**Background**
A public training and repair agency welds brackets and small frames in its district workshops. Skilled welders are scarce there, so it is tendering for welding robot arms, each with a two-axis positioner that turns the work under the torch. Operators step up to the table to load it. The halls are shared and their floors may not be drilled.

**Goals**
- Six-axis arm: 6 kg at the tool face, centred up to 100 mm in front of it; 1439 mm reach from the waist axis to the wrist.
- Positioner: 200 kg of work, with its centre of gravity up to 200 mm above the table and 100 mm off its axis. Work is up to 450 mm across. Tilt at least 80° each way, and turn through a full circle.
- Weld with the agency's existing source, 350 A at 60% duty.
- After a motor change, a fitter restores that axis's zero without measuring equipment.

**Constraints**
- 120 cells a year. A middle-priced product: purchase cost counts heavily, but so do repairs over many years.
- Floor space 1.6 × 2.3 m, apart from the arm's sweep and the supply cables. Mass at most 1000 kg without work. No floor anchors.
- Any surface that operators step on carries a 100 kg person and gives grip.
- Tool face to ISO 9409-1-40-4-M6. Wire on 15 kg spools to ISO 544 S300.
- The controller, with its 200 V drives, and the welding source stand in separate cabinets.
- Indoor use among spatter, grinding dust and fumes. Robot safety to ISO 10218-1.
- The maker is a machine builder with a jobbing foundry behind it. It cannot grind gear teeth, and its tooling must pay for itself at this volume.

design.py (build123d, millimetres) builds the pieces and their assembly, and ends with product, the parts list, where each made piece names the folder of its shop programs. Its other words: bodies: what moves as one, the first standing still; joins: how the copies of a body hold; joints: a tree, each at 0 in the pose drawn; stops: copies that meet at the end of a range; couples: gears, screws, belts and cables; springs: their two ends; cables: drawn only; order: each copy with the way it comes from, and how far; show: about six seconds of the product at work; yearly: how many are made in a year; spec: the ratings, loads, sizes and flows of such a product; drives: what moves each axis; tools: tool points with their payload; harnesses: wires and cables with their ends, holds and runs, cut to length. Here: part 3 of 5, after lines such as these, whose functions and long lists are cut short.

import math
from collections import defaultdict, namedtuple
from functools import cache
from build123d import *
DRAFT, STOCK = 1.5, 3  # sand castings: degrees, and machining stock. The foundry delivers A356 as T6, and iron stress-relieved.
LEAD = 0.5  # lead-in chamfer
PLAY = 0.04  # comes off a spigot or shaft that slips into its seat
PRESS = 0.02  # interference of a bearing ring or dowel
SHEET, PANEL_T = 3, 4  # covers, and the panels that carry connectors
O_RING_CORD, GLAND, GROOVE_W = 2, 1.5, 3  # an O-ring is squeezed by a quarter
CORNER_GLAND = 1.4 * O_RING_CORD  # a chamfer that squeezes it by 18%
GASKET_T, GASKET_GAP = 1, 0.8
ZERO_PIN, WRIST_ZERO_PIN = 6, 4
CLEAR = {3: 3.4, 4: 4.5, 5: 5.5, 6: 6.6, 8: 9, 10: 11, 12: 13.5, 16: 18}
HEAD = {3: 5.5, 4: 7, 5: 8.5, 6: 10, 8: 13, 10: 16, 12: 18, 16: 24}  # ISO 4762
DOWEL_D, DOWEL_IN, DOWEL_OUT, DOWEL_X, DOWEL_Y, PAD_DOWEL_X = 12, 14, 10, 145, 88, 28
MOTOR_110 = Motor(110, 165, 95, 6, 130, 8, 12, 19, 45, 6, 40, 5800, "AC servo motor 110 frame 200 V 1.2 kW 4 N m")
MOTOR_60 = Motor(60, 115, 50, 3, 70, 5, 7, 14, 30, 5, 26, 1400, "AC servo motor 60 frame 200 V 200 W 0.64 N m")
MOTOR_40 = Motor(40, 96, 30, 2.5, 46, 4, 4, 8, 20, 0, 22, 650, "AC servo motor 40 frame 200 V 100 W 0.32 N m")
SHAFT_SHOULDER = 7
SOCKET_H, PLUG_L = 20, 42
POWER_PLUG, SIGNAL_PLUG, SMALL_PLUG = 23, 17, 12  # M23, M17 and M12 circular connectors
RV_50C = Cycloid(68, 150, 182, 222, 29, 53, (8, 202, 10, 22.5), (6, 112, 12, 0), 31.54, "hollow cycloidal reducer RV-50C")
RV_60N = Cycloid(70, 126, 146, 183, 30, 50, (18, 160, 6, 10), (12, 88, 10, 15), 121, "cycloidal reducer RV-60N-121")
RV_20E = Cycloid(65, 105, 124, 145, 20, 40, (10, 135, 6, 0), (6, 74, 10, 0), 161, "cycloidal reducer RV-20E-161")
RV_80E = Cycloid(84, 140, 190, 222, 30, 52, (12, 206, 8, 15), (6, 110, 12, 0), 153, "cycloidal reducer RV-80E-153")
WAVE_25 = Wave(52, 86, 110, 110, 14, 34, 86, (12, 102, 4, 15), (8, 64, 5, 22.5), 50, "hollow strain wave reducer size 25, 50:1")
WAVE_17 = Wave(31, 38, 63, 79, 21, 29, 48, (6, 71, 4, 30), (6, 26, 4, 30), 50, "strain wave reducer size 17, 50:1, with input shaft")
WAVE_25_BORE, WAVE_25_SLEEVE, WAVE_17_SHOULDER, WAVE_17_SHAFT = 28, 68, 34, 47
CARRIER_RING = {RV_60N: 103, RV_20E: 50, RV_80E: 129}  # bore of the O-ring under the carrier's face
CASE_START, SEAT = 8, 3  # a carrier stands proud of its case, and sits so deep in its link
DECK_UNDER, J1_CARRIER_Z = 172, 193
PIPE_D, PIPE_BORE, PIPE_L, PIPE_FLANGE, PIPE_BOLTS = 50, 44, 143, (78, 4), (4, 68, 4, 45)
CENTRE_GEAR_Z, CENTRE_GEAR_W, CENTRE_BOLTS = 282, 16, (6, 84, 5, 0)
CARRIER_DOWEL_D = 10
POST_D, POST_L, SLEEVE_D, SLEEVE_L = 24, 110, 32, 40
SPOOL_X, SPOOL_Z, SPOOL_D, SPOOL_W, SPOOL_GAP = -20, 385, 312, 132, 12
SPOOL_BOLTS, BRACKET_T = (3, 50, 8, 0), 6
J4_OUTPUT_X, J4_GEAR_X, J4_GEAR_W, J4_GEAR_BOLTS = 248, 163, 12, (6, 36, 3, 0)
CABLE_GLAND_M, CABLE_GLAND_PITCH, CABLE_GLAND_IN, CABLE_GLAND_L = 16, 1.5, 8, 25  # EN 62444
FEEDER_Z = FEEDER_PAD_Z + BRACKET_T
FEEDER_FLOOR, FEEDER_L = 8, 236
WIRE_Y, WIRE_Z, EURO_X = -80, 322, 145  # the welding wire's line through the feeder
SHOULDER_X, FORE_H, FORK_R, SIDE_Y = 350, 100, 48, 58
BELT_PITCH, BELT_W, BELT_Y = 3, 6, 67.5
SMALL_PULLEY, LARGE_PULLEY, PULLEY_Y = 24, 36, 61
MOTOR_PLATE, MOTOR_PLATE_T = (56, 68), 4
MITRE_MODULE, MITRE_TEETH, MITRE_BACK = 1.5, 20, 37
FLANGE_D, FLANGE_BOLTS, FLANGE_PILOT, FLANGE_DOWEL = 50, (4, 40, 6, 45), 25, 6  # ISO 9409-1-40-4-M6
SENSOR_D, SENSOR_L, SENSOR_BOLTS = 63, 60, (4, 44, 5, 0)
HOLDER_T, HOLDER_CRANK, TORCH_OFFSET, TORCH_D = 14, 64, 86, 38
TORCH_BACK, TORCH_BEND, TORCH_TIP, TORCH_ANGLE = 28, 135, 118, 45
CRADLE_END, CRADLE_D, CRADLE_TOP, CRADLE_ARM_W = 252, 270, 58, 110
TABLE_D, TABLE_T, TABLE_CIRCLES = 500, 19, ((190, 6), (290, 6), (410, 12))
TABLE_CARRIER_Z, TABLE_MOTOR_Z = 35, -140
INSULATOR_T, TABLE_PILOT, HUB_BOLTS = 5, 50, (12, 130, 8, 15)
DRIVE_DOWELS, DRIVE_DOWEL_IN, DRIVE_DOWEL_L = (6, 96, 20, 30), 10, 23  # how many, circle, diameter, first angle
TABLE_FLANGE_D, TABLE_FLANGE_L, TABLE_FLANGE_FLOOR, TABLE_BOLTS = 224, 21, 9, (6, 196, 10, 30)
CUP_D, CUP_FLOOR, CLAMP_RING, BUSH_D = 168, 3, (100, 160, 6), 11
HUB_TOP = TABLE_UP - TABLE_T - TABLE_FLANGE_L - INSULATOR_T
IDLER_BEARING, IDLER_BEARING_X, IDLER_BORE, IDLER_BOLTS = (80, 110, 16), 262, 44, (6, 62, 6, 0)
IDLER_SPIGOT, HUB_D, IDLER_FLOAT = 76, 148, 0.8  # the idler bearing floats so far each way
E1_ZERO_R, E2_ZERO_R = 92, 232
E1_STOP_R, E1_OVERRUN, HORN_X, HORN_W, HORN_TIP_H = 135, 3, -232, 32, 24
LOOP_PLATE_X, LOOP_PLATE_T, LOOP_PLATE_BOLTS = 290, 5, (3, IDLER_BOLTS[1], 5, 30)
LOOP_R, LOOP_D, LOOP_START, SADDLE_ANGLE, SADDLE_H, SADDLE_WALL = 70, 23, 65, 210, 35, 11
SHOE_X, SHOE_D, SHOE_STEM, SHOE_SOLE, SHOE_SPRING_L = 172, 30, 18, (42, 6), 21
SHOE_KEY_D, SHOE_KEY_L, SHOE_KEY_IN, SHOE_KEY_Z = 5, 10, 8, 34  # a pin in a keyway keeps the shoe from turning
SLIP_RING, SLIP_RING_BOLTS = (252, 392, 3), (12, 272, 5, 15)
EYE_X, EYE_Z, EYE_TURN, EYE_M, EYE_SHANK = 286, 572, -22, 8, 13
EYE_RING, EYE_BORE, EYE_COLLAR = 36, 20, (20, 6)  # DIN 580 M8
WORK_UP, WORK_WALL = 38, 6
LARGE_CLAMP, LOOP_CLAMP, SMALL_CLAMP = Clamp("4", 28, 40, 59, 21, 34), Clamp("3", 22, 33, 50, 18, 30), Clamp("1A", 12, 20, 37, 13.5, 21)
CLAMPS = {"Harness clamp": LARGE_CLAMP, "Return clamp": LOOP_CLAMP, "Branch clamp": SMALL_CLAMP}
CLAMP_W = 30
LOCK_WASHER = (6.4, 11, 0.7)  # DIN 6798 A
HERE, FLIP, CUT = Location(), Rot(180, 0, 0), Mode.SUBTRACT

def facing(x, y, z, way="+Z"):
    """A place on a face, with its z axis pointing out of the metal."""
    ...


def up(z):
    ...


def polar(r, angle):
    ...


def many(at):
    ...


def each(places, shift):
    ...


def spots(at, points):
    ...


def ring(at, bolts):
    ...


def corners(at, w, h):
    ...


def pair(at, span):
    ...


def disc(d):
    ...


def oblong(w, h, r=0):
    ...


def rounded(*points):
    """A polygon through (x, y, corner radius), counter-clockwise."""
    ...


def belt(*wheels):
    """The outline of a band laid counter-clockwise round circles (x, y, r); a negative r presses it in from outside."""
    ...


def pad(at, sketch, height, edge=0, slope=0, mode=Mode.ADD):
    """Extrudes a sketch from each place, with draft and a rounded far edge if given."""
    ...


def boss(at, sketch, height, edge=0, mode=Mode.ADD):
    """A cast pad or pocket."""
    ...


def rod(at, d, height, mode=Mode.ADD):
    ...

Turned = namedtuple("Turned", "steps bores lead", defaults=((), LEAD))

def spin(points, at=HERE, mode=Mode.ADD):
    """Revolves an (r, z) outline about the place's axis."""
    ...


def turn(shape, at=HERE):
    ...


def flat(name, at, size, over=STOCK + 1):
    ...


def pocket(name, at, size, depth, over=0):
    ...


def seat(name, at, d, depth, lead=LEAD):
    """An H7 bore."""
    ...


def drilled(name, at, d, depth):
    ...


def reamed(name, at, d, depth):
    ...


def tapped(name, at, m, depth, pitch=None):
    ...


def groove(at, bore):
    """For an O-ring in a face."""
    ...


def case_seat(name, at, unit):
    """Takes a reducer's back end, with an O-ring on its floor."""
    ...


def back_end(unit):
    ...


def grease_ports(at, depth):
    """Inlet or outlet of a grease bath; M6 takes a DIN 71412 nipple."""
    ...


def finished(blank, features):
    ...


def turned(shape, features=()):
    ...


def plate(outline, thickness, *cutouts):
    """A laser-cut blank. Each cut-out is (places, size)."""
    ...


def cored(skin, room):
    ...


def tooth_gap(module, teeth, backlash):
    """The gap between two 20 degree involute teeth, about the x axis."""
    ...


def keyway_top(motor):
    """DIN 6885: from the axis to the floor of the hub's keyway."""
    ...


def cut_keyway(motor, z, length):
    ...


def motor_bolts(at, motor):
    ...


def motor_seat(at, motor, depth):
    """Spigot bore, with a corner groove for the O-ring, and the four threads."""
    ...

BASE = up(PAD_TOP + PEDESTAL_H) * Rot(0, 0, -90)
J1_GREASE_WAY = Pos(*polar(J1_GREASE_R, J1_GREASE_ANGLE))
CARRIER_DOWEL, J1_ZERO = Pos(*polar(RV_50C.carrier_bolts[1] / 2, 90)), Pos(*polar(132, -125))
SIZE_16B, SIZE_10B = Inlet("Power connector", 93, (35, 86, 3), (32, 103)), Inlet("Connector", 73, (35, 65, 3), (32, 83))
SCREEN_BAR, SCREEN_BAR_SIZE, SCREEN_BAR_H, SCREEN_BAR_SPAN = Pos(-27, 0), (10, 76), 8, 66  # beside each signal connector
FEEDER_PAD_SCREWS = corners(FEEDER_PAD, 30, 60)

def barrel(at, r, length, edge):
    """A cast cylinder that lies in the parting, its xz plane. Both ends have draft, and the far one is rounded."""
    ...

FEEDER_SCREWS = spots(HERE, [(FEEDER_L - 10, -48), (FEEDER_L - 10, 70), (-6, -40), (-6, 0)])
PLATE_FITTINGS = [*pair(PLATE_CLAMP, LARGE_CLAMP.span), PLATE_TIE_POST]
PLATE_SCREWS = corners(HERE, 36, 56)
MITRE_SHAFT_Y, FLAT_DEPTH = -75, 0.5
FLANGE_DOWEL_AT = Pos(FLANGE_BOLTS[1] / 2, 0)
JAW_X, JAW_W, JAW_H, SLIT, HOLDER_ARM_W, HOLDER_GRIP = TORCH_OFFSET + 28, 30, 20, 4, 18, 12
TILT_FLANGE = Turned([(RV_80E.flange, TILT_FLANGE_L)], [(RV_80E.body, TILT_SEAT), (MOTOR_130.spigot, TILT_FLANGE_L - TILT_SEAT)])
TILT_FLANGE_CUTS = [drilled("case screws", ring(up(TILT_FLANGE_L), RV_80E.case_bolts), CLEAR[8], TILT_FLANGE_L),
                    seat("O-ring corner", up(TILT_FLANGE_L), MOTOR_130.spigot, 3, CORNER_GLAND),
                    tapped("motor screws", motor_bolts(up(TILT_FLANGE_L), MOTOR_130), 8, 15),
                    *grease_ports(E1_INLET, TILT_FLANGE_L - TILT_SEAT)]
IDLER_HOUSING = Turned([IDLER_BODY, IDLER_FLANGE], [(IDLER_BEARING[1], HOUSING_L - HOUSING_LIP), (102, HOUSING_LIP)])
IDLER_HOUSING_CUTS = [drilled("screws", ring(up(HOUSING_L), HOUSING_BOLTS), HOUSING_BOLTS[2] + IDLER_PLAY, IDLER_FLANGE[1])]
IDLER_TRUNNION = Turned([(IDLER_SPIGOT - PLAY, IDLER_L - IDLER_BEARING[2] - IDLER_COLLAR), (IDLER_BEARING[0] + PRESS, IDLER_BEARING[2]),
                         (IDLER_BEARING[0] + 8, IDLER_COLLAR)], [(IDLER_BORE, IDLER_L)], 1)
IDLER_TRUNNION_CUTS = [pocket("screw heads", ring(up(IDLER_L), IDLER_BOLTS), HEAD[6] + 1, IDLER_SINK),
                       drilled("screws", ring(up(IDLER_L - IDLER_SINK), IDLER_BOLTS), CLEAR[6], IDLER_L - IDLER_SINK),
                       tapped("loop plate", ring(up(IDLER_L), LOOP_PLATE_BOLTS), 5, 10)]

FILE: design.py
# Places on the loop plate. The saddle begins where the cables leave their clamp. All
SADDLE_SEAT = up(LOOP_PLATE_T) * Rot(0, 0, LOOP_START)
CRADLE_CLAMP = SADDLE_SEAT * Pos(LOOP_R, -CLAMP_W / 2 - 1) * Rot(0, 0, 90)
SADDLE_R = LOOP_R - LOOP_D / 2
SADDLE_SCREWS = spots(HERE, [polar(SADDLE_R - SADDLE_WALL / 2, SADDLE_ANGLE * k / 10) for k in (1, 5, 9)])
LOOP_PLATE_CUTS = [tapped("cable clamp", pair(CRADLE_CLAMP, LOOP_CLAMP.span), 6, LOOP_PLATE_T),
                   tapped("saddle", each(SADDLE_SEAT, SADDLE_SCREWS), 4, LOOP_PLATE_T)]


def make_tilt_motor_flange():
    return turned(TILT_FLANGE, TILT_FLANGE_CUTS)


def make_idler_housing():
    return turned(IDLER_HOUSING, IDLER_HOUSING_CUTS)


def make_idler_trunnion():
    return turned(IDLER_TRUNNION, IDLER_TRUNNION_CUTS)


def make_loop_plate(cuts=LOOP_PLATE_CUTS):
    tip = LOOP_R + LOOP_CLAMP.span / 2 + 2
    outline = Rot(0, 0, LOOP_START) * belt((0, 0, SADDLE_R + 3), (tip, 6 - CLAMP_W, 8), (tip, -8, 8))
    return finished(plate(outline, LOOP_PLATE_T, (HERE, IDLER_BORE + 2), (ring(HERE, LOOP_PLATE_BOLTS), CLEAR[5])), cuts)


def make_cable_saddle():
    """Sets the least radius of the loop. Its gap to the stand's cover is too narrow for the bundle."""
    with BuildPart() as saddle:
        with BuildSketch(Plane.XZ):
            add(Pos(SADDLE_R - SADDLE_WALL / 2, SADDLE_H / 2) * oblong(SADDLE_WALL, SADDLE_H, 1))
        revolve(axis=Axis.Z, revolution_arc=SADDLE_ANGLE)
        rod(SADDLE_SCREWS, CLEAR[4], SADDLE_H, CUT)
    return saddle.part


# ================================================================ Cradle and table
TABLE_CASE_FACE = up(TABLE_CARRIER_Z - RV_80E.z1)
TABLE_MOTOR_FACE = facing(0, 0, TABLE_MOTOR_Z, "-Z")
DRIVE_END, IDLER_END = facing(-CRADLE_END, 0, 0, "-X"), facing(CRADLE_END, 0, 0, "+X")
DRIVE_END_R, HORN_REACH = 86, E1_STOP_R + 10
HUB_WAY_R, GREASE_ROOM, E1_WAY_Z = 38, 2, -16  # the grease ways under the carriers of both reducers
E1_WAY = DRIVE_END * Rot(0, 0, 30)
E1_OUTLET = E1_WAY * facing(DRIVE_END_R, 0, E1_WAY_Z, "+X")
SHOE_FACE = facing(SHOE_X, 0, CRADLE_TOP)
LID_BOLTS = (6, CRADLE_D - 16, 4, 30)
TIE_BAR, TIE_BAR_SPAN = facing(158, 0, 5 - CRADLE_ARM_W / 2, "-Z"), 84
CRADLE_CUTS = [
    flat("rim", up(CRADLE_TOP), CRADLE_D + 6),
    flat("collector boss", SHOE_FACE, 60),
    flat("reducer face", TABLE_CASE_FACE, 230),
    case_seat("table reducer", TABLE_CASE_FACE, RV_80E),
    tapped("table case screws", ring(TABLE_CASE_FACE, RV_80E.case_bolts), 8, 20),
    tapped("lid", ring(up(CRADLE_TOP), LID_BOLTS), 4, 10),
    seat("collector holder", SHOE_FACE, 30, 24),
    reamed("E2 zero hole", Pos(-E2_ZERO_R, 0, DRIVE_END_R), ZERO_PIN, 10),
    flat("motor face", TABLE_MOTOR_FACE, 170),
    *motor_seat(TABLE_MOTOR_FACE, MOTOR_110, 7),
    pocket("input gear", TABLE_MOTOR_FACE * up(-7), 44, 34),
    flat("drive end", DRIVE_END, 190, 6),
    seat("tilt carrier", DRIVE_END, RV_80E.carrier, SEAT),
    groove(DRIVE_END * up(-SEAT), CARRIER_RING[RV_80E]),
    tapped("tilt carrier screws", ring(DRIVE_END * up(-SEAT), RV_80E.carrier_bolts), 12, 23),
    pocket("grease room", DRIVE_END * up(-SEAT), 2 * HUB_WAY_R + 10, GREASE_ROOM),
    drilled("grease way", E1_WAY * Pos(HUB_WAY_R, 0, -SEAT - GREASE_ROOM), 4.5, -E1_WAY_Z - SEAT - GREASE_ROOM),
    flat("idler end", IDLER_END, 150, 6),
    seat("trunnion", IDLER_END, IDLER_SPIGOT, 5),
    pocket("cable way", IDLER_END * up(-5), IDLER_BORE, 30),
    tapped("trunnion screws", ring(IDLER_END * up(-5), IDLER_BOLTS), 6, 16),
    reamed("E1 zero hole", IDLER_END * Pos(E1_ZERO_R, 0, -2), ZERO_PIN, 18),
]
E2_INLET = facing(0, 108, -80, "+Y")  # grease rises through the reducer and leaves by the table's hub
CRADLE_JIG_HOLES = [tapped("tie bar", pair(TIE_BAR, TIE_BAR_SPAN), 4, 10), *grease_ports(E2_INLET, 24),
                    *grease_ports(E1_OUTLET, DRIVE_END_R - HUB_WAY_R + 5)]


@cache
def cradle_skin():
    arm_h = CRADLE_ARM_W / 2
    with BuildPart() as horns:
        # Their undersides meet the stop post squarely
        tip = SLEEVE_D / 2 + HORN_REACH * math.tan(math.radians(E1_OVERRUN))
        side = [(HORN_REACH, tip, 3), (HORN_REACH - 2, tip + HORN_TIP_H, 12), (30, DRIVE_END_R - 8, 0)]
        boss(Pos(HORN_X, 0), oblong(HORN_W, 2 * HORN_REACH + 10), DRIVE_END_R)
        pad(DRIVE_END * FLIP, rounded((0, SLEEVE_D / 2, 0), *side, *[(-y, z, r) for y, z, r in side[::-1]]), CRADLE_END, mode=Mode.INTERSECT)
    with BuildPart() as skin:
        boss(HERE, disc(CRADLE_D), CRADLE_TOP + STOCK)
        boss(HERE, disc(CRADLE_D), -66, 16)
        boss(HERE, disc(220), -114, 14)
        boss(HERE, disc(164), TABLE_MOTOR_Z - STOCK, 4)
        for way in (-1, 1):
            boss(HERE, oblong(2 * CRADLE_END - 24, CRADLE_ARM_W, 18), way * (arm_h - 5), 10 + 4 * way)
            boss(Pos(CRADLE_END - 10, E1_ZERO_R - 14), oblong(16, 48, 4), way * 10, 3)  # lug for the zero hole
        barrel(DRIVE_END * up(2) * FLIP, DRIVE_END_R, 40, 8)
        barrel(IDLER_END * up(2) * FLIP, 70, 24, 6)
        boss(Pos(SHOE_X, 0), disc(56), CRADLE_TOP + STOCK)
        add(horns.part)
    return skin.part


ARM_POCKETS = ((Pos(184, 0), oblong(84, 72, 14)), (Pos(-178, 0), oblong(76, 82, 12)))


@cache
def cradle_room():
    """The reducer's well, and a pocket under each arm."""
    with BuildPart() as room:
        boss(up(CRADLE_TOP + STOCK), disc(240), TABLE_CASE_FACE.position.Z - CRADLE_TOP, 2)
        boss(HERE, disc(RV_80E.body - 5), -47)
        boss(HERE, disc(RV_80E.body - 10), -100, 12)
        for at, outline in ARM_POCKETS:
            boss(at * up(-72), outline, 107, 6)
    return room.part


def make_cradle():
    return finished(cored(cradle_skin(), cradle_room()), CRADLE_CUTS + CRADLE_JIG_HOLES)


def make_tie_bar():
    return plate(oblong(12, TIE_BAR_SPAN + 12, 3), SHEET, (pair(HERE, TIE_BAR_SPAN), CLEAR[4]))


def make_cradle_lid():
    return plate(disc(CRADLE_D - 4), SHEET, (HERE, HUB_D + 4), (ring(HERE, LID_BOLTS), CLEAR[4]))


HUB_L = HUB_TOP - TABLE_CARRIER_Z + SEAT
TABLE_HUB = Turned([(HUB_D, HUB_L)])  # solid: it shuts the reducer's bath
E2_OUTLET = facing(HUB_D / 2, 0, HUB_L - 7, "+X")
DRIVE_DOWEL_D = DRIVE_DOWELS[2]

TABLE_HUB_CUTS = [
    seat("carrier", FLIP, RV_80E.carrier, SEAT),
    groove(up(SEAT) * FLIP, CARRIER_RING[RV_80E]),
    tapped("carrier screws", ring(up(SEAT) * FLIP, RV_80E.carrier_bolts), 12, 23),
    pocket("grease room", up(SEAT) * FLIP, 2 * HUB_WAY_R + 10, GREASE_ROOM),
    drilled("grease way", Pos(HUB_WAY_R, 0, SEAT + GREASE_ROOM) * FLIP, 5, E2_OUTLET.position.Z - SEAT),
    seat("pilot", up(HUB_L), TABLE_PILOT, 6),
    tapped("flange screws", ring(up(HUB_L), HUB_BOLTS), 8, 14),
    reamed("drive dowels", ring(up(HUB_L), DRIVE_DOWELS), DRIVE_DOWEL_D, DRIVE_DOWEL_IN),
]
TABLE_HUB_JIG_HOLES = grease_ports(E2_OUTLET, HUB_D / 2 - HUB_WAY_R + 2)
TABLE_INSULATOR = Turned([(TABLE_PILOT - 0.1, 5), (HUB_D + 10, INSULATOR_T), (TABLE_PILOT - 0.1, 5)])
TABLE_INSULATOR_CUTS = [drilled("flange screws", ring(up(5 + INSULATOR_T), HUB_BOLTS), CLEAR[8], INSULATOR_T),
                        pocket("drive dowels", ring(up(5 + INSULATOR_T), DRIVE_DOWELS), DRIVE_DOWEL_D + 0.5, INSULATOR_T + 0.5)]
DRIVE_DOWEL = Turned([(DRIVE_DOWEL_D + 2 * PRESS, DRIVE_DOWEL_L)], (), 1)
CUP_L = TABLE_FLANGE_L - TABLE_FLANGE_FLOOR - 0.5
TABLE_PINS = pair(Rot(0, 0, -75), TABLE_BOLTS[1])
TABLE_FLANGE = Turned([(TABLE_FLANGE_D, TABLE_FLANGE_L)], [(TABLE_PILOT, TABLE_FLANGE_FLOOR), (CUP_D, TABLE_FLANGE_L - TABLE_FLANGE_FLOOR)])
TABLE_FLANGE_CUTS = [
    drilled("bushes", ring(up(TABLE_FLANGE_FLOOR), HUB_BOLTS), BUSH_D, TABLE_FLANGE_FLOOR),
    reamed("drive dowels", ring(up(TABLE_FLANGE_FLOOR), DRIVE_DOWELS), DRIVE_DOWEL_D, TABLE_FLANGE_FLOOR + 0.5),
    reamed("locating pins", each(TABLE_PINS, up(TABLE_FLANGE_L)), DOWEL_D, DOWEL_IN),
]
TABLE_FLANGE_JIG_HOLES = [tapped("table screws", ring(up(TABLE_FLANGE_L), TABLE_BOLTS), 10, TABLE_FLANGE_L)]
INSULATING_CUP = Turned([(CUP_D - 0.2, CUP_L)], [(CLAMP_RING[0] - 6, CUP_FLOOR), (CLAMP_RING[1] + 0.4, CUP_L - CUP_FLOOR)])
INSULATING_CUP_CUTS = [drilled("bushes", ring(up(CUP_FLOOR), HUB_BOLTS), BUSH_D, CUP_FLOOR)]
BUSH_L = TABLE_FLANGE_FLOOR + CUP_FLOOR - 0.5
INSULATING_BUSH = Turned([(BUSH_D - 0.2, BUSH_L)], [(8.2, BUSH_L)], 0.3)
TABLE_GRIP = 8.5
TABLE_HOLES = [at for circle, count in TABLE_CIRCLES for at in ring(up(TABLE_T), (count, circle, 10, 0))]
TABLE_CUTS = [
    pocket("room over the flange screws", ring(FLIP, HUB_BOLTS), 22, 10),
    pocket("screw heads", ring(up(TABLE_T), TABLE_BOLTS), HEAD[10] + 1, TABLE_T - TABLE_GRIP),
]
TABLE_JIG_HOLES = [tapped("fixture holes", TABLE_HOLES, 10, TABLE_T), tapped("slip ring", ring(FLIP, SLIP_RING_BOLTS), 5, 9),
                   drilled("table screws", ring(up(TABLE_GRIP), TABLE_BOLTS), CLEAR[10], TABLE_GRIP),
                   reamed("locating pins", each(TABLE_PINS, FLIP), DOWEL_D, DOWEL_OUT + 2),
                   reamed("E2 zero hole", Pos(-E2_ZERO_R, 0, TABLE_T), ZERO_PIN, TABLE_T + 1)]
SHOE_GUIDE_L = 26
SHOE_HOLDER = Turned([(30.06, 22), (44, 31)], [(SHOE_STEM + 0.2, SHOE_GUIDE_L), (SHOE_D, 27)])
SHOE_HOLDER_CUTS = [pocket("keyway", Pos(SHOE_STEM / 2 - 1, 0) * FLIP, (10, SHOE_KEY_D + 0.2, SHOE_KEY_D / 2), SHOE_GUIDE_L + 0.5)]
SHOE_L, SHOE_HEAD = 83, 15
SHOE_KEY = facing(SHOE_STEM / 2, 0, SHOE_KEY_Z, "+X")
COLLECTOR_SHOE = Turned([(SHOE_STEM, SHOE_L - SHOE_HEAD), (SHOE_D - 0.2, SHOE_HEAD - SHOE_SOLE[1]), SHOE_SOLE])
COLLECTOR_SHOE_CUTS = [tapped("cable lug", FLIP, 8, 18), reamed("key pin", SHOE_KEY, SHOE_KEY_D, SHOE_KEY_IN)]


def make_table_hub():
    return turned(TABLE_HUB, TABLE_HUB_CUTS + TABLE_HUB_JIG_HOLES)


def make_table_insulator():
    return turned(TABLE_INSULATOR, TABLE_INSULATOR_CUTS)


def make_drive_dowel():
    return turned(DRIVE_DOWEL)


def make_table_flange():
    return turned(TABLE_FLANGE, TABLE_FLANGE_CUTS + TABLE_FLANGE_JIG_HOLES)


def make_insulating_cup():
    return turned(INSULATING_CUP, INSULATING_CUP_CUTS)


def make_clamp_ring():
    bore, d, thickness = CLAMP_RING
    return plate(disc(d), thickness, (HERE, bore), (ring(HERE, HUB_BOLTS), CLEAR[8]))


def make_insulating_bush():
    return turned(INSULATING_BUSH)


def make_table():
    return finished(plate(disc(TABLE_D), TABLE_T), TABLE_CUTS + TABLE_JIG_HOLES)


def make_slip_ring():
    bore, d, thickness = SLIP_RING
    circle, count = TABLE_CIRCLES[1]
    return plate(disc(d), thickness, (HERE, bore), (ring(HERE, SLIP_RING_BOLTS), CLEAR[5]), (ring(HERE, (count, circle, 10, 0)), CLEAR[10]))


FIXTURE_POST = Turned([(22, WORK_UP)], [(CLEAR[10], WORK_UP)])


def make_fixture_post():
    return turned(FIXTURE_POST)


def make_shoe_holder():
    return turned(SHOE_HOLDER, SHOE_HOLDER_CUTS)


def make_collector_shoe():
    return turned(COLLECTOR_SHOE, COLLECTOR_SHOE_CUTS)


SPRING_D, SPRING_WIRE, SPRING_COILS, SPRING_FREE = 24, 2.5, 3.5, 29  # presses the shoe on with about 90 N


def make_shoe_spring():
    return turned(Turned([(SPRING_D, SHOE_SPRING_L)], [(SPRING_D - 2 * SPRING_WIRE, SHOE_SPRING_L)], 0))


# ================================================================ Bought: fasteners, bearings, seals
def hexagon(across_flats):
    with BuildSketch() as sketch:
        RegularPolygon(across_flats / 2, 6, major_radius=False)
    return sketch.sketch


def shank(m, length):
    tip = min(0.12 * m, 0.6)
    return [(0, -length), (m / 2 - tip, -length), (m / 2, tip - length), (m / 2, 0)]


KEY_SIZE = {3: 2.5, 4: 3, 5: 4, 6: 5, 8: 6, 10: 8, 12: 10, 16: 14}


@cache
def make_cap_screw(m, length):
    r = HEAD[m] / 2
    with BuildPart() as screw:
        spin(shank(m, length) + [(r, 0), (r, 0.9 * m), (r - 0.1 * m, m), (0, m)])
        pad(up(m), hexagon(KEY_SIZE[m]), -0.55 * m, mode=CUT)
    return screw.part


@cache
def make_button_screw(m, length):
    r, h = min(0.95 * m, 5.25), 0.55 * m
    with BuildPart() as screw:
        spin(shank(m, length) + [(r, 0), (r, 0.15 * h), (0.9 * r, 0.4 * h), (0.47 * r, h), (0, h)])
        pad(up(h), hexagon(0.62 * m), -0.6 * h, mode=CUT)
    return screw.part


@cache
def make_set_screw(m, length):
    with BuildPart() as screw:
        spin(shank(m, length) + [(0, 0)])
        pad(HERE, hexagon(m / 2), -m / 2, mode=CUT)
    return screw.part


@cache
def make_dowel(d, length):
    return turned(Turned([(d + PRESS, length)], (), 0.6))


def make_locating_pin(d=DOWEL_D, shank_l=DOWEL_IN, head_l=DOWEL_OUT, diamond=False):
    """Its shank is pressed in and its head slips into the other piece. A diamond head bears along x only."""
    with BuildPart() as pin:
        turn(Turned([(d + PRESS, shank_l), (d - PLAY / 2, head_l)], (), min(d / 10, 1)))
        if diamond:
            flanks = [Rot(0, 0, a) * Pos(0.84 * d, 0, shank_l) for a in (60, 120, 240, 300)]
            pad(flanks, oblong(d, d), head_l, mode=CUT)
    return pin.part


def hoop(bore, d, width, lead=0):
    return turned(Turned([(d, width)], [(bore, width)], lead))


def make_nut(m, across_flats, height):
    with BuildPart() as nut:
        pad(HERE, hexagon(across_flats), height)
        rod(HERE, m, height, CUT)
    return nut.part


def make_flange_nut():
    """DIN 6923 M10."""
    with BuildPart() as nut:
        add(make_nut(10, 15, 10))
        turn(Turned([(21.8, 2)], [(10, 2)], 0))
    return nut.part


def make_spacer(m, length, stud_l):
    with BuildPart() as spacer:
        pad(HERE, hexagon(HEAD[m]), length)
        rod(HERE, m, -stud_l)
        rod(up(length), m, -7, CUT)
    return spacer.part


def race(bearing):
    return round(bearing[0] + 0.32 * (bearing[1] - bearing[0]), 1)


@cache
def make_inner_ring(bearing):
    return hoop(bearing[0], race(bearing), bearing[2])


@cache
def make_outer_ring(bearing):
    return hoop(race(bearing) + 0.04, bearing[1], bearing[2], 0.3)


@cache
def make_lip_seal(size):
    bore, d, width = size
    r, outer = bore / 2, d / 2 + PRESS
    with BuildPart() as seal:
        spin([(r + 0.5, 0), (outer, 0), (outer, width), (outer - 1.2, width), (outer - 1.2, 1.5), (r + 1.8, 1.5), (r + 1.8, width - 1), (r, width - 1), (r, width - 2)])
    return seal.part


@cache
def make_o_ring(bore):
    with BuildPart() as o_ring:
        Torus((bore + O_RING_CORD) / 2, O_RING_CORD / 2)
    return o_ring.part


LUG_PALM, LUG_D, LUG_BORE, LUG_BARREL = (25, 4), 17, 13.5, 22  # tubular cable lug 95 mm2
LUG_MOUTH = facing(42, 0, -LUG_D / 2 - 0.5, "+X")


def make_cable_lug():
    width, thickness = LUG_PALM
    with BuildPart() as lug:
        pad(Pos(5, 0), oblong(width + 10, width, 8), -thickness)
        pad(LUG_MOUTH, disc(LUG_D), -LUG_BARREL - 8, 5)
        rod(LUG_MOUTH, LUG_BORE, -LUG_BARREL, CUT)
        rod(HERE, CLEAR[8], -thickness, CUT)
    return lug.part


def make_eye_bolt():
    """Bears 100 kg on a sling at 45 degrees, in the plane of its ring. The two lift the bare frame onto its pads."""
    d, height = EYE_COLLAR
    with BuildPart() as bolt:
        spin(shank(EYE_M, EYE_SHANK) + [(d / 2, 0), (d / 2, height / 2), ((d - height) / 2, height), (0, height)])
        with Locations(facing(0, 0, EYE_RING / 2, "+Y")):
            Torus((EYE_RING + EYE_BORE) / 4, (EYE_RING - EYE_BORE) / 4 - 0.1)
    return bolt.part


# ================================================================ Bought: servo motors
# The flange face is z = 0, the shaft points to -z, and the sockets stand on the +x side.
def plug_threads(motor):
    """Of the power and the encoder socket. Only the motors inside the forearm have no sealed, round ones."""
    return () if motor is MOTOR_40 else (SMALL_PLUG, SMALL_PLUG) if motor is MOTOR_60 else (POWER_PLUG, SIGNAL_PLUG)


def round_socket(mouth, d, depth=8):
    pad(mouth * up(4 - SOCKET_H), oblong(d + 8, d + 6, 3), -depth)
    rod(mouth, d, -SOCKET_H)


def sockets(motor):
    """The mouths of the power and the encoder socket."""
    out = motor.frame / 2 + (SOCKET_H if plug_threads(motor) else 6)
    return facing(out, 0, motor.length - motor.cap - 0.16 * motor.frame - 4, "+X"), facing(out, 0, motor.length - 0.6 * motor.cap, "+X")


@cache
def make_stator(motor):
    side, half = motor.frame, motor.frame / 2
    bevel = side - (motor.circle / 2 - HEAD[motor.m] / 2 - 1) * math.sqrt(2)
    octagon = rounded(*[(*tuple(Vector(half, y).rotate(Axis.Z, 90 * k))[:2], 0.04 * side) for k in range(4) for y in (bevel - half, half - bevel)])
    brake_z, cap_z = 0.55 * motor.length, motor.length - motor.cap
    with BuildPart() as stator:
        pad(HERE, oblong(side, side, 0.07 * side), motor.flange)
        turn(Turned([(motor.spigot - PLAY, motor.spigot_l + 1)]), up(-motor.spigot_l))
        rod(HERE, 0.8 * side, cap_z + 1)
        # Winding, brake and encoder cap, with a seam between them
        pad(HERE, octagon, brake_z - 1)
        pad(up(brake_z), octagon, cap_z - brake_z - 1)
        pad(up(cap_z), octagon, motor.cap, 0.03 * side)
        rod(motor_bolts(HERE, motor), CLEAR[motor.m], motor.flange, CUT)
        for mouth, d in zip(sockets(motor), plug_threads(motor)):
            round_socket(mouth, d)
        if motor is MOTOR_40:
            for mouth, size in zip(sockets(motor), ((17, 13), (15, 10))):
                pad(mouth, oblong(*size, 1), -12)
        spin(rotor_outline(motor, 0.05), mode=CUT)
    return stator.part


def rotor_outline(motor, gap=0):
    journal, core, end = motor.shaft / 2 + 2 + gap, 0.24 * motor.frame + gap, 0.5 * motor.length + gap
    shoulder = -min(SHAFT_SHOULDER, motor.spigot_l + 1)
    tail = motor.length - 0.4 * motor.cap + gap
    return [(0, shoulder), (journal, shoulder), (journal, 16 - gap), (core, 16 - gap), (core, end), (journal, end), (journal, tail), (0, tail)]


STUB_L = 12  # M10 end for the pinion's nut


@cache
def make_rotor(motor, end="plain"):
    with BuildPart() as rotor:
        spin(rotor_outline(motor))
        turn(Turned([(motor.shaft - 0.02, motor.shaft_l)]), up(-motor.shaft_l))
        if motor.key:
            top = keyway_top(motor) - 0.3
            pad(Pos(top / 2, 0, 3 - motor.shaft_l), oblong(top, motor.key - 0.02), motor.shaft_l - 13)
        else:
            pad(Pos(motor.shaft / 2, 0, -motor.shaft_l), oblong(2 * FLAT_DEPTH, motor.shaft), motor.shaft_l - 5, mode=CUT)
        if end == "stub":
            spin(shank(10, STUB_L) + [(0, 0)], up(-motor.shaft_l))
        if end == "tapped":
            rod(up(-motor.shaft_l), 5, 14, CUT)
    return rotor.part


@cache
def make_round_plug(d):
    """Its coupling nut screws 10 deep onto the socket, whose mouth is z = 0."""
    with BuildPart() as plug:
        turn(Turned([(d + 4, 18), (d + 1, PLUG_L - 20), (d - 3, 12)], (), 1), up(-10))
        rod(HERE, d, -10, CUT)
    return plug.part


ANGLED_EXIT, ANGLED_TURN = facing(-32, 0, 18, "-X"), Rot(0, 0, -45)


@cache
def make_angled_plug():
    with BuildPart() as plug:
        turn(Turned([(SMALL_PLUG + 6, 16), (SMALL_PLUG + 4, 22)], (), 1), up(-10))
        pad(ANGLED_EXIT * up(ANGLED_EXIT.position.X), disc(SMALL_PLUG + 2), -ANGLED_EXIT.position.X, 2)
        rod(HERE, SMALL_PLUG, -10, CUT)
    return plug.part


# ================================================================ Bought: reducers
# The output face is z = 0 and the unit stands above it. Their teeth and main bearings stay undrawn.
INPUT_SLEEVE_D, INPUT_STEM_D, END_PLATE = 34, 16, 6
CARRIER_THREAD_L, CARRIER_GRIP = 24, 70
J1_SLEEVE_Z = 36
GREASE_WAYS = ring(HERE, (4, 27, 0, 45))


def main_seal(unit):
    return (unit.carrier, unit.carrier + 14, 8)


def corner_gland(at, bore):
    spin([(0, 0), (bore / 2 + CORNER_GLAND, 0), (bore / 2, CORNER_GLAND), (0, CORNER_GLAND)], at, CUT)


def carrier_outline(unit, gap=0):
    r, top = unit.carrier / 2 + gap, unit.length - (END_PLATE - gap if unit is RV_60N else 0)
    return [(0, 0), (r - LEAD, 0), (r, LEAD), (r, 24 - gap), (r + 5, 24 - gap), (r + 5, top - 12 + gap), (r, top - 12 + gap), (r, top), (0, top)]


@cache
def make_cycloid_case(unit):
    with BuildPart() as case:
        body = unit.body - PLAY
        turn(Turned([(body - 0.5, unit.z0 - CASE_START) if unit is RV_20E else (body, unit.z0 - CASE_START),
                     (unit.flange, unit.z1 - unit.z0), (body, unit.length - unit.z1)]), up(CASE_START))
        spin(carrier_outline(unit, 0.05), mode=CUT)
        rod(HERE, INPUT_STEM_D + 0.1, unit.length, CUT)
        rod(up(CASE_START), *main_seal(unit)[1:], CUT)
        m = unit.case_bolts[2]
        rod(ring(up(unit.z0), unit.case_bolts), m if unit is RV_60N else CLEAR[m], unit.z1 - unit.z0, CUT)
        if unit is RV_60N:
            rod(up(unit.length - END_PLATE), INPUT_SLEEVE_D, GREASE_ROOM, CUT)
            rod(GREASE_WAYS, 5, unit.length, CUT)
    return case.part


@cache
def make_cycloid_carrier(unit):
    with BuildPart() as carrier:
        spin(carrier_outline(unit))
        holes, m = ring(HERE, unit.carrier_bolts), unit.carrier_bolts[2]
        if unit is RV_80E:
            rod(holes, CLEAR[m], unit.length, CUT)
            rod(each(holes, up(CARRIER_GRIP)), HEAD[m] + 2, unit.length, CUT)
        else:
            rod(holes, m, CARRIER_THREAD_L, CUT)
        if unit is RV_50C:
            rod(HERE, PIPE_D, unit.length, CUT)
            corner_gland(HERE, PIPE_D)
            rod(J1_GREASE_WAY, 5, unit.length, CUT)
            rod(CARRIER_DOWEL, CARRIER_DOWEL_D, 12, CUT)
            rod(up(J1_SLEEVE_Z), 70.1, unit.length, CUT)
            rod(ring(HERE, PIPE_BOLTS), 4, 9, CUT)
        else:
            rod(HERE, INPUT_STEM_D + 0.1, unit.length, CUT)
            rod(up(unit.length / 2) if unit is RV_80E else up(10) * FLIP, INPUT_SLEEVE_D + 4, unit.length, CUT)
            rod(GREASE_WAYS, 5, unit.length, CUT)
    return carrier.part


def make_centre_sleeve():
    """The hollow input pinion of the J1 reducer."""
    top = CENTRE_GEAR_Z - J1_CARRIER_Z
    with BuildPart() as sleeve:
        turn(Turned([(70, top - 12 - J1_SLEEVE_Z), (98, 12), (60 - PLAY, SEAT)], [(PIPE_D + 2, top + SEAT - J1_SLEEVE_Z)]), up(J1_SLEEVE_Z))
        rod(ring(up(top), CENTRE_BOLTS), 5, -12, CUT)
    return sleeve.part


DRAW_SCREW_GRIP = 35


def make_input_gear(motor, reach):
    """Keyed to the motor's shaft and drawn on by one screw; reach counts from the motor's face."""
    start = min(SHAFT_SHOULDER, motor.spigot_l + 1)
    socket = motor.shaft_l + 1 - start
    with BuildPart() as gear:
        turn(Turned([(INPUT_SLEEVE_D, socket + 6), (INPUT_STEM_D, reach - start - socket - 6)],
                    [(motor.shaft, socket), (CLEAR[5], DRAW_SCREW_GRIP - 1), (10, reach - motor.shaft_l - DRAW_SCREW_GRIP)]), up(-start) * FLIP)
        cut_keyway(motor, -start, -socket)
    return gear.part


def wave_output_outline(unit, gap=0):
    r = unit.output / 2 + gap - PLAY / 2
    return [(0, 0), (r - 0.3, 0), (r, 0.3), (r, unit.z0 - 6 - gap), (r, unit.z0 + 2 - gap), (r + 2, unit.z0 + 2 - gap), (r + 2, unit.z1 - 3 + gap), (0, unit.z1 - 3 + gap)]


@cache
def make_wave_case(unit):
    steps = [(unit.flange, unit.z1 - unit.z0), (unit.pilot - PLAY, unit.length - unit.z1)]
    with BuildPart() as case:
        if unit is WAVE_17:
            turn(Turned([(unit.body - PLAY, unit.z0 - SEAT), *steps], (), 0.3), up(SEAT))
        else:
            turn(Turned(steps), up(unit.z0))
        spin(wave_output_outline(unit, 0.05), mode=CUT)
        spin(wave_input_outline(unit, 0.05), mode=CUT)
        rod(ring(up(unit.z0), unit.case_bolts), CLEAR[4], unit.z1 - unit.z0, CUT)
    return case.part


@cache
def make_wave_output(unit):
    with BuildPart() as output:
        spin(wave_output_outline(unit))
        rod(ring(HERE, unit.output_bolts), unit.output_bolts[2], 13, CUT)
        if unit is WAVE_25:
            rod(HERE, WAVE_25_BORE, unit.length, CUT)
            rod(HERE, 50, SEAT, CUT)
            corner_gland(up(SEAT), WAVE_25_BORE)
    return output.part


def wave_input_outline(unit, gap=0):
    r, end = (22, WAVE_25_SLEEVE) if unit is WAVE_25 else (4, WAVE_17_SHAFT)
    r, cam = r + gap - 0.01, r + 10 + gap
    front, back = unit.z1 - 2.9 - 2 * gap, unit.length - 2.5 + gap
    root = [(r, back)] if unit is WAVE_25 else [(r + 2, back), (r + 2, WAVE_17_SHOULDER), (r, WAVE_17_SHOULDER)]
    return [(0, front), (cam, front), (cam, back), *root, (r, end), (0, end)]


@cache
def make_wave_generator(unit):
    with BuildPart() as generator:
        spin(wave_input_outline(unit))
        if unit is WAVE_25:
            rod(HERE, WAVE_25_BORE, WAVE_25_SLEEVE, CUT)
            rod(ring(up(WAVE_25_SLEEVE), J4_GEAR_BOLTS), 3, -9, CUT)
        else:
            pad(Pos(4, 0, WAVE_17_SHAFT), oblong(2 * FLAT_DEPTH, 8), -14, mode=CUT)
    return generator.part


# ================================================================ Bought: belt and mitre stages of the wrist
PULLEY_HUB, PULLEY_FACE = 5, 7
PULLEY_SCREW = facing(7.5, 0, PULLEY_HUB / 2 + 0.5, "+X")


def pulley_r(teeth):
    """Over the teeth."""
    return teeth * BELT_PITCH / (2 * math.pi) - 0.38


@cache
def make_pulley(teeth):
    d = 2 * pulley_r(teeth)
    with BuildPart() as pulley:
        turn(Turned([(17, PULLEY_HUB), (d + 4, 1), (d, PULLEY_FACE), (d + 4, 1)], [(8, PULLEY_HUB + PULLEY_FACE + 2)], 0))
        rod(ring(up(PULLEY_HUB + 1), (teeth, d - 0.5, 0, 0)), 1.8, PULLEY_FACE, CUT)
        rod(PULLEY_SCREW * up(2), 3, -8, CUT)
    return pulley.part


def make_belt(centres, driven_teeth):
    with BuildPart() as loop:
        for back, mode in ((1.3, Mode.ADD), (0, CUT)):
            pad(HERE, belt((0, 0, pulley_r(SMALL_PULLEY) + back), (centres, 0, pulley_r(driven_teeth) + back)), BELT_W, mode=mode)
    return loop.part


MITRE_SCREW = facing(7.5, 0, MITRE_BACK - 7.5, "+X")


@cache
def make_mitre_gear():
    """The cone's apex is the origin, and the hub points to +z."""
    r = MITRE_MODULE * MITRE_TEETH / 2
    step, toe = MITRE_MODULE / math.sqrt(2), 0.72
    tip, heel = (r + step, r - step), (r - 2 * step, r + 2 * step)
    # The gaps are those of a spur gear on the back cone, drawn in toward the apex.
    gap = Plane((0, 0, 2 * r), x_dir=(1, 0, -1), z_dir=(1, 0, 1)) * tooth_gap(MITRE_MODULE, MITRE_TEETH * math.sqrt(2), 0.08).face()
    with BuildPart() as cutter:
        loft([scale(gap, share, about=(0, 0, 0), mode=Mode.PRIVATE) for share in (toe - 0.1, 1.1)], ruled=True)
    with BuildPart() as gear:
        spin([(4, toe * heel[1]), (toe * heel[0], toe * heel[1]), (toe * tip[0], toe * tip[1]), tip, heel,
              (9, heel[1]), (9, MITRE_BACK - 1), (5.5, MITRE_BACK - 1), (5.5, MITRE_BACK), (4, MITRE_BACK)])
        add([Rot(0, 0, 360 * (k + 0.25) / MITRE_TEETH) * cutter.part for k in range(MITRE_TEETH)], mode=CUT)
        rod(MITRE_SCREW * up(2), 3, -8, CUT)
    return gear.part


# ================================================================ Bought: cable fittings
@cache
def make_cable_clamp(clamp):
    """The cable runs along x. Its two halves are drawn as one block"""
    with BuildPart() as block:
        pad(HERE, oblong(CLAMP_W, clamp.length, 4), 2 * clamp.up, 1)
        rod(facing(-15, 0, clamp.up, "+X"), clamp.bore, 30, CUT)
        rod(pair(HERE, clamp.span), CLEAR[6], 2 * clamp.up, CUT)
        rod(pair(up(clamp.grip), clamp.span), HEAD[6] + 0.6, clamp.up, CUT)
    return block.part


INLET_FLANGE, INLET_H, HOOD_H, INSERT_L = 4, 26, 46, 10
LEVER_PIN_D, LEVER_W, LEVER_PIVOT_Z, LEVER_CATCH_Z = 6, 48, 16, 34


def hood_exit(size):
    return facing(0, -size.length / 2 - 19.5, INLET_H + HOOD_H / 2, "-Y")


def make_inlet(size):
    """Bulkhead housing of a heavy-duty connector, with its insert."""
    with BuildPart() as inlet:
        pad(HERE, oblong(43, size.length + 20, 4), INLET_FLANGE)
        pad(HERE, oblong(43, size.length, 6), INLET_H)
        pad(HERE, oblong(size.hole[0] - 1, size.hole[1] - 1, 3), -INSERT_L)
        rod(facing(-LEVER_W / 2, 0, LEVER_PIVOT_Z, "+X"), LEVER_PIN_D, LEVER_W)
        pad(up(INLET_H), oblong(*size.hole), -INSERT_L - 1, mode=CUT)
        rod(corners(HERE, *size.screws), CLEAR[4], INLET_FLANGE, CUT)
    return inlet.part


def make_hood(size):
    with BuildPart() as hood:
        pad(up(INLET_H), oblong(43, size.length, 8), HOOD_H, 5, 2)
        pad(hood_exit(size) * up(-12), hexagon(28), -14)
        pad(hood_exit(size) * up(-12), disc(25), 12, 4)
        pad(up(INLET_H), oblong(size.hole[0] - 0.2, size.hole[1] - 0.2, 3), -INSERT_L)
        rod(facing(-LEVER_W / 2, 0, LEVER_CATCH_Z, "+X"), LEVER_PIN_D, LEVER_W)
    return hood.part


def make_connector_lever(size):
    """The yoke that locks the hood's pins to the housing's."""
    length = size.length / 2 + 13.5
    with BuildPart() as lever:
        pad(Pos(0, length / 2 - 8, LEVER_PIVOT_Z - 6), oblong(LEVER_W, length, 1), LEVER_CATCH_Z - LEVER_PIVOT_Z + 12)
        pad(HERE, oblong(LEVER_W - 4, size.length + 7), HOOD_H, mode=CUT)
        for z in (LEVER_PIVOT_Z, LEVER_CATCH_Z):
            pad(facing(-LEVER_W / 2, 0, z, "+X"), belt((0, 0, LEVER_PIN_D / 2), (-10, 0, LEVER_PIN_D / 2)), LEVER_W, mode=CUT)
    return lever.part


BULKHEAD_INSIDE = 15


@cache
def make_bulkhead(d):
    """Threaded through a panel from z = 0 and held by a nut."""
    with BuildPart() as fitting:
        pad(HERE, hexagon(d + 6), 5)
        pad(HERE, disc(d), d + 2, 3)
        rod(HERE, d, -BULKHEAD_INSIDE)
    return fitting.part


def make_screen_bar():
    """Its spring cages are left out"""
    return plate(oblong(*SCREEN_BAR_SIZE, 1), SCREEN_BAR_H, (pair(HERE, SCREEN_BAR_SPAN), CLEAR[4]))


def make_cable_gland():
    with BuildPart() as gland:
        rod(HERE, CABLE_GLAND_M, -CABLE_GLAND_IN)
        pad(HERE, hexagon(19), 3.5)
        spin([(0, 3.5), (7.6, 3.5), (7.6, 5.5), (10.6, 5.5), (10.6, 19), (7.6, CABLE_GLAND_L), (0, CABLE_GLAND_L)])
        rod(up(-CABLE_GLAND_IN), 10, CABLE_GLAND_IN + CABLE_GLAND_L, CUT)
    return gland.part


def make_grommet():
    return turned(Turned([(48, 3), (40, SHEET), (48, 3)], [(14, SHEET + 6)], 0.8))


def make_battery_box():
    with BuildPart() as box:
        pad(HERE, oblong(44, 100, 5), 4)
        pad(HERE, oblong(42, 78, 5), 24)
        pad(up(24), oblong(44, 80, 6), 8, 3)
        rod(pair(HERE, 90), CLEAR[4], 4, CUT)
    return box.part


# ================================================================ Bought: welding equipment
FEEDER_TERMINALS = {"control": facing(-24, 31, 320, "-X"), "weld": facing(10, -58, 300, "-X"), "gas": facing(10, -20, 304, "-X")}
FEEDER_COVER = ((30, 286, 0), (80, 286, 0), (83, 372, 12), (42, 418, 12), (-26, 420, 12), (-38, 366, 0))
FEEDER_KNOB, KNOB_SPINDLE_L = facing(4, 36, 386) * Rot(-12, 0, 0), 34
FEEDER_HINGE_X = (105, 170)
FEEDER_COVER_SCREWS = spots(up(FEEDER_Z + FEEDER_FLOOR), [(216, 44), (12, 66)])


def make_feeder():
    """Insulating foot, four-roll drive with its gear motor, gas valve and Euro socket."""
    floor = FEEDER_Z + FEEDER_FLOOR
    with BuildPart() as feeder:
        pad(Pos(FEEDER_L / 2 - 8, 10, FEEDER_Z), oblong(FEEDER_L + 14, 144, 8), FEEDER_FLOOR)
        pad(facing(10, 0, 0, "+X"), rounded((-56, floor, 0), (28, floor, 0), (-39, 364, 0), (-56, 364, 4)), 192)
        pad(facing(10, -66, floor + 40, "+X"), oblong(66, 76, 8), EURO_X - 25)
        rod(facing(EURO_X, WIRE_Y, WIRE_Z, "+X"), 34, -20)
        rod(facing(-8, WIRE_Y, WIRE_Z, "+X"), 20, 20)
        # Gear case and motor, under the cover
        pad(Pos(84, 22, floor), oblong(104, 60, 8), 92, 6)
        pad(facing(132, 26, 340, "+X"), disc(72), 62, 6)
        round_socket(FEEDER_TERMINALS["control"], POWER_PLUG, 18)
        # Pressure arm
        pad(facing(-4, 0, 0, "+X"), rounded((18, floor, 0), (44, floor, 0), (44, 366, 4), (18, 372, 4)), 16)
        rod(FEEDER_KNOB, 8, -KNOB_SPINDLE_L - 4, CUT)
        rod(FEEDER_COVER_SCREWS, 4, -FEEDER_FLOOR, CUT)
        # The foot is drilled to clear the screws under it
        rod(each(FEEDER_PAD_SCREWS, up(BRACKET_T)), 16, 9, CUT)
        rod(each(up(FEEDER_Z), PLATE_FITTINGS), 8, 3, CUT)
        rod(each(FEEDER_SCREWS, up(FEEDER_Z)), CLEAR[6], FEEDER_FLOOR, CUT)
    return feeder.part


def make_feeder_cover():
    """Its roof falls toward the back."""
    def section(x, wall, drop):
        shifts = ((-4, -2), (-1, -2), (-1, -0.4), (-0.4, -1), (0.8, -1), (0.6, -4))
        return Plane.YZ.offset(x) * rounded(*[(y + wall * i, z + wall * j - drop * (z > 370), r) for (y, z, r), (i, j) in zip(FEEDER_COVER, shifts)])

    with BuildPart() as cover:
        loft([section(18, 0, 16), section(210, 0, 0)])
        ends = cover.faces().filter_by(Axis.X).edges()
        fillet([e for e in ends if e.center().Z > 350 or e.center().Y > 70], 5)
        loft([section(21, 3, 16), section(207, 3, 0)], mode=CUT)
        pad(FEEDER_COVER_SCREWS, oblong(15, 18, 2), 3)
        rod(FEEDER_COVER_SCREWS, CLEAR[4], 3, CUT)
        pad(facing(110, 78.5, 322, "+Y"), oblong(130, 44, 6), 5, 1)  # label panel
        for x in FEEDER_HINGE_X:
            pad(facing(x, 79, 293, "+Y"), oblong(30, 10, 1), 3)
            rod([facing(x + k, 83.5, 293, "+X") for k in (-13, -4, 5)], 7, 8)
    return cover.part


def make_feeder_knob():
    """Sets the feed rolls' pressure."""
    with BuildPart() as knob:
        spin(shank(8, KNOB_SPINDLE_L) + [(11, 0), (11, 20), (0, 20)])
        pad(up(20), disc(44), 14, 8)
    return knob.part


EURO_GRIP_L, KINK_GUARD_D, KINK_GUARD_R, KINK_GUARD_DROOP = 70, 30, 220, 22


def kink_guard(angle):
    """A place along the Euro plug's kink guard, which bows toward the forearm."""
    return Pos(0, -KINK_GUARD_R, EURO_GRIP_L) * Rot(angle, 0, 0) * Pos(0, KINK_GUARD_R)


def make_euro_plug():
    with BuildPart() as plug:
        spin([(17, -12), (21, -12), (21, 14), (19, 16), (19, EURO_GRIP_L), (0, EURO_GRIP_L), (0, 0), (17, 0)])
        with BuildSketch(Plane(kink_guard(0))):
            Circle(KINK_GUARD_D / 2)
        revolve(axis=Axis((0, -KINK_GUARD_R, EURO_GRIP_L), (1, 0, 0)), revolution_arc=KINK_GUARD_DROOP)
        rod([kink_guard(KINK_GUARD_DROOP * k / 9) for k in range(1, 10)], KINK_GUARD_D + 6, -7)  # ribs
    return plug.part


SPOOL_HUB, SPOOL_WALL, SPOOL_NUT_Z = 50, 3, SPOOL_GAP + 115
SPOOL_OUTLET = Rot(0, 0, -85) * facing(SPOOL_D / 2 + 16, 0, SPOOL_GAP + 82, "+X")


def make_spool_case():
    """The back half of the drum, with the braked hub and the wire outlet."""
    with BuildPart() as case:
        pad(up(SPOOL_GAP + 96), disc(SPOOL_D), -96, 10)
        rod(SPOOL_OUTLET, 20, -18)
        pad(up(SPOOL_GAP + 96), disc(SPOOL_D - 2 * SPOOL_WALL), SPOOL_WALL - 96, 7, mode=CUT)
        rod(HERE, 76, SPOOL_GAP + 12)
        rod(HERE, SPOOL_HUB, SPOOL_NUT_Z + 12)
        rod(ring(HERE, SPOOL_BOLTS), 8, 18, CUT)
    return case.part


def make_spool_lid():
    """Its boss is the nut that holds the spool."""
    with BuildPart() as lid:
        pad(up(SPOOL_GAP + 96), disc(SPOOL_D), SPOOL_W - 96, 14)
        pad(up(SPOOL_GAP + 96), disc(SPOOL_D + 5), 8, 2)  # rim
        pad(up(SPOOL_GAP + 96), disc(SPOOL_D - 2 * SPOOL_WALL), SPOOL_W - 96 - SPOOL_WALL, 11, mode=CUT)
        rod(up(SPOOL_NUT_Z), 76, SPOOL_W - 116)
        rod(up(SPOOL_NUT_Z), SPOOL_HUB, 13, CUT)
    return lid.part


def make_wire_spool():
    """ISO 544 S300, full."""
    return turned(Turned([(300, 5), (284, 93), (300, 5)], [(SPOOL_HUB + 0.5, 103)], 0))


def make_collision_sensor():
    with BuildPart() as sensor:
        turn(Turned([(FLANGE_PILOT - PLAY, 4), (SENSOR_D, 34), (SENSOR_D - 7, 4), (SENSOR_D - 2, 4), (SENSOR_D - 7, 4), (SENSOR_D, SENSOR_L - 46),
                     (FLANGE_PILOT - PLAY, 4)]), up(-4))
        rod(FLANGE_DOWEL_AT, FLANGE_DOWEL - 0.02, -5)
        rod(ring(HERE, FLANGE_BOLTS), CLEAR[6], SENSOR_L, CUT)
        rod(ring(up(10), FLANGE_BOLTS), 11, SENSOR_L, CUT)
        rod(ring(up(SENSOR_L), SENSOR_BOLTS), 5, -12, CUT)
    return sensor.part


NECK_START, NECK_BEND_R, NOZZLE_L = 56, 70, 62
TORCH_TIP_AT = up(TORCH_BEND) * Rot(0, -TORCH_ANGLE, 0) * up(TORCH_TIP)


def make_torch_body():
    with BuildPart() as body:
        turn(Turned([(32, 12), (TORCH_D, TORCH_BACK - 12 + JAW_H / 2), (TORCH_D + 6, 16)], (), 1), up(-TORCH_BACK))
        spin([(14.5, 0), (17, 0), (17, 2), (14.5, 2)], [up(z - TORCH_BACK) for z in (3, 7)], CUT)  # ribs of the kink guard
    return body.part


def make_torch_neck():
    start = JAW_H / 2 + 16
    with BuildPart() as neck:
        with BuildLine():
            FilletPolyline((0, 0, NECK_START), (0, 0, TORCH_BEND), (TORCH_TIP_AT * up(22 - NOZZLE_L)).position, radius=NECK_BEND_R)
        with BuildSketch(Plane.XY.offset(NECK_START)):
            Circle(9)
        sweep()
        spin([(0, start), (19, start), (19, NECK_START), (12, NECK_START + 26), (12, NECK_START + 40), (0, NECK_START + 40)])
    return neck.part


def make_gas_nozzle():
    with BuildPart() as nozzle:
        spin([(9, -NOZZLE_L), (12, -NOZZLE_L), (12, -20), (9.5, 0), (8, 0), (9, -20)])
    return nozzle.part


def make_contact_tip():
    with BuildPart() as tip:
        spin([(0.6, 22 - NOZZLE_L), (6, 22 - NOZZLE_L), (6, -24), (4, -24), (4, -6), (2, -1), (0.6, -1)])
    return tip.part


# ================================================================ The work on the table
def make_workpiece():
    """A small box weldment with a collar."""
    with BuildPart() as work:
        pad(HERE, oblong(92, 100), 104)
        fillet(work.edges(), 14)
        pad(up(WORK_WALL), oblong(80, 88, 10), 104 - 2 * WORK_WALL, mode=CUT)
        rod(Pos(4, -14, 98), 60, 42)
        rod(Pos(4, -14, 92), 48, 50, CUT)
        rod(HERE, CLEAR[10], WORK_WALL, CUT)
    return work.part


def make_test_angle():
    with BuildPart() as angle:
        pad(facing(-142, 0, 0, "+X"), rounded((-24, 0, 0), (16, 0, 0), (16, 40, 0), (11, 40, 2), (11, 5, 2.5), (-24, 5, 2)), 200)
        rod(HERE, CLEAR[10], 5, CUT)
    return angle.part

# ================================================================ Where each copy sits, and the order of assembly
PLACES = defaultdict(list)  # piece: the places of its copies
BODIES = defaultdict(list, frame=[])  # body: its copies
UPWARD = HERE


def way(at):
    return [round(v, 6) for v in at.z_axis.direction]


def point(at):
    return [round(v, 3) for v in at.position]


def put(body, names, places, travel, side=None):
    """One step of the order. The copies come along the z axis of side, or else of their own place. A unit's parts are {piece: body}."""
    copies = []
    for name in names if isinstance(names, dict) else [names]:
        for at in many(places):
            PLACES[name].append(at)
            copies.append(f"{name}-{len(PLACES[name])}")
            BODIES[names[name] if isinstance(names, dict) else body].append(copies[-1])
    return [{"put": copies, "from": [v if travel > 0 else -v for v in way(side or many(places)[0])], "travel": abs(travel)}]


def unit(parts, at, travel, side=None):
    return put(None, parts, at, travel, side)


def aside(name, steps, side, travel):
    """A group that is built on the bench and then fitted as one."""
    return [{"group": name, "steps": steps}, {"put": ["@" + name], "from": way(side), "travel": travel}]


def screws(body, m, length, places, grip=0, kind="Cap"):
    return put(body, f"{kind} screw M{m}x{length}", each(places, up(grip)), length + 10)


def buttons(body, m, length, places, grip=SHEET):
    return screws(body, m, length, places, grip, "Button")


def clamp_on(body, name, at, thread_l=9, travel=60):
    size = CLAMPS[name]
    return put(body, name, at, travel) + put(body, f"Cap screw M6x{5 * math.ceil((size.grip + thread_l) / 5)}", pair(at * up(size.grip), size.span), travel)


def locating_pins(places, body="frame"):
    """A round pin, and a diamond one that forgives an error in their distance."""
    return [step for name, at in zip(("Dowel", "Diamond pin"), places) for step in put(body, name, at * up(-DOWEL_IN), 40)]


def face_ring(body, bore, face, travel):
    """An O-ring under a bought unit's face."""
    return put(body, f"O-ring {bore}", face * up(-GLAND / 2), travel)


def case_ring(body, unit, at):
    """The O-ring behind a reducer whose output face is at this place."""
    return face_ring(body, back_end(unit) - 2 * O_RING_CORD, at * up(unit.length) * FLIP, 130)


def grease_plugs(body, frame, ports):
    return [step for port in ports for step in put(body, "Grease plug", frame * port * up(-1), 20)]


def earth_screw(at, travel):
    """Holds the earth wire's lug and nothing else; the paint is scraped off under it."""
    return put("frame", "Earth lock washer", at, travel) + put("frame", "Cap screw M6x10", at * up(LOCK_WASHER[2]), travel)


def gasket(body, name, face):
    return put(body, name, face * up((GASKET_GAP - GASKET_T) / 2), 40)


def bearing(name, outer, inner, at, travel):
    return unit({f"{name} outer ring": outer, f"{name} inner ring": inner}, at, travel)


def servo(axis, body, motor, at, fittings, travel):
    """A motor takes its O-ring and gear on the bench, and is then screwed to its link."""
    steps = unit({f"{axis} motor": body, f"{axis} rotor": f"{axis} rotor"}, at, 100)
    steps += put(body, f"O-ring {motor.spigot}", at * up(-O_RING_CORD / 2), -80) + fittings
    return aside(f"{axis} motor", steps, at, travel) + screws(body, motor.m, 25 if motor.m == 8 else 20, motor_bolts(at, motor), motor.flange)


def input_gear(axis, motor, at):
    return (put(f"{axis} rotor", f"{axis} input gear", at, -70)
            + put(f"{axis} rotor", "Cap screw M5x45", at * up(-motor.shaft_l - DRAW_SCREW_GRIP) * FLIP, 110))


def plugs(axis, body):
    motor, at = MOTORS[axis]
    return put(body, "Power plug", at * sockets(motor)[0], 25) + put(body, "Encoder plug", at * sockets(motor)[1], 25)


def pulley_on(body, teeth, at):
    return put(body, f"Pulley {teeth}", at, 30) + screws(body, 3, 4, at * PULLEY_SCREW, kind="Set")


def mitre_on(body, at):
    return put(body, "Mitre gear", at, -30) + screws(body, 3, 4, at * MITRE_SCREW, kind="Set")


def wrist_motor(axis, drive):
    at = MOTORS[axis][1]
    steps = unit({f"{axis} motor": "forearm", f"{axis} rotor": f"{axis} rotor"}, at, 50)
    steps += put("forearm", "Motor plate", drive * up(-MOTOR_PLATE_T), 40) + screws("forearm", 4, 8, motor_bolts(at, MOTOR_40), MOTOR_40.flange)
    steps += pulley_on(f"{axis} rotor", SMALL_PULLEY, drive * up(PULLEY_Y - SIDE_Y) * Rot(0, 0, 180))
    return aside(f"{axis} motor", steps, drive, 130) + screws("forearm", 4, 12, each(drive, PLATE_SCREWS))


def inlets_on(panel, inlets):
    """The connectors, and behind them the bar for the cables' screens. The paint is scraped off under it."""
    bar = panel * inlets[SIZE_10B] * SCREEN_BAR * up(-PANEL_T) * FLIP
    steps = [step for size, at in inlets.items()
             for step in put("frame", f"{size.name} housing", panel * at, 30) + screws("frame", 4, 8, corners(panel * at, *size.screws), INLET_FLANGE)]
    return steps + put("frame", "Screen bar", bar, 20) + screws("frame", 4, 12, pair(bar, SCREEN_BAR_SPAN), SCREEN_BAR_H)


def bulkhead(name, at):
    return put("frame", name, at, 40) + put("frame", f"{name} nut", at * up(-PANEL_T) * FLIP, 25)


def stop(body, at, socket_depth, post="Stop post"):
    return put(body, post, at * up(-socket_depth), 80) + put(body, "Stop sleeve", at * up(POST_L - socket_depth - SLEEVE_L), 50)


# The reducers' output faces, the motors' flange faces and the other drive parts
J1_UNIT = BASE * up(J1_CARRIER_Z)
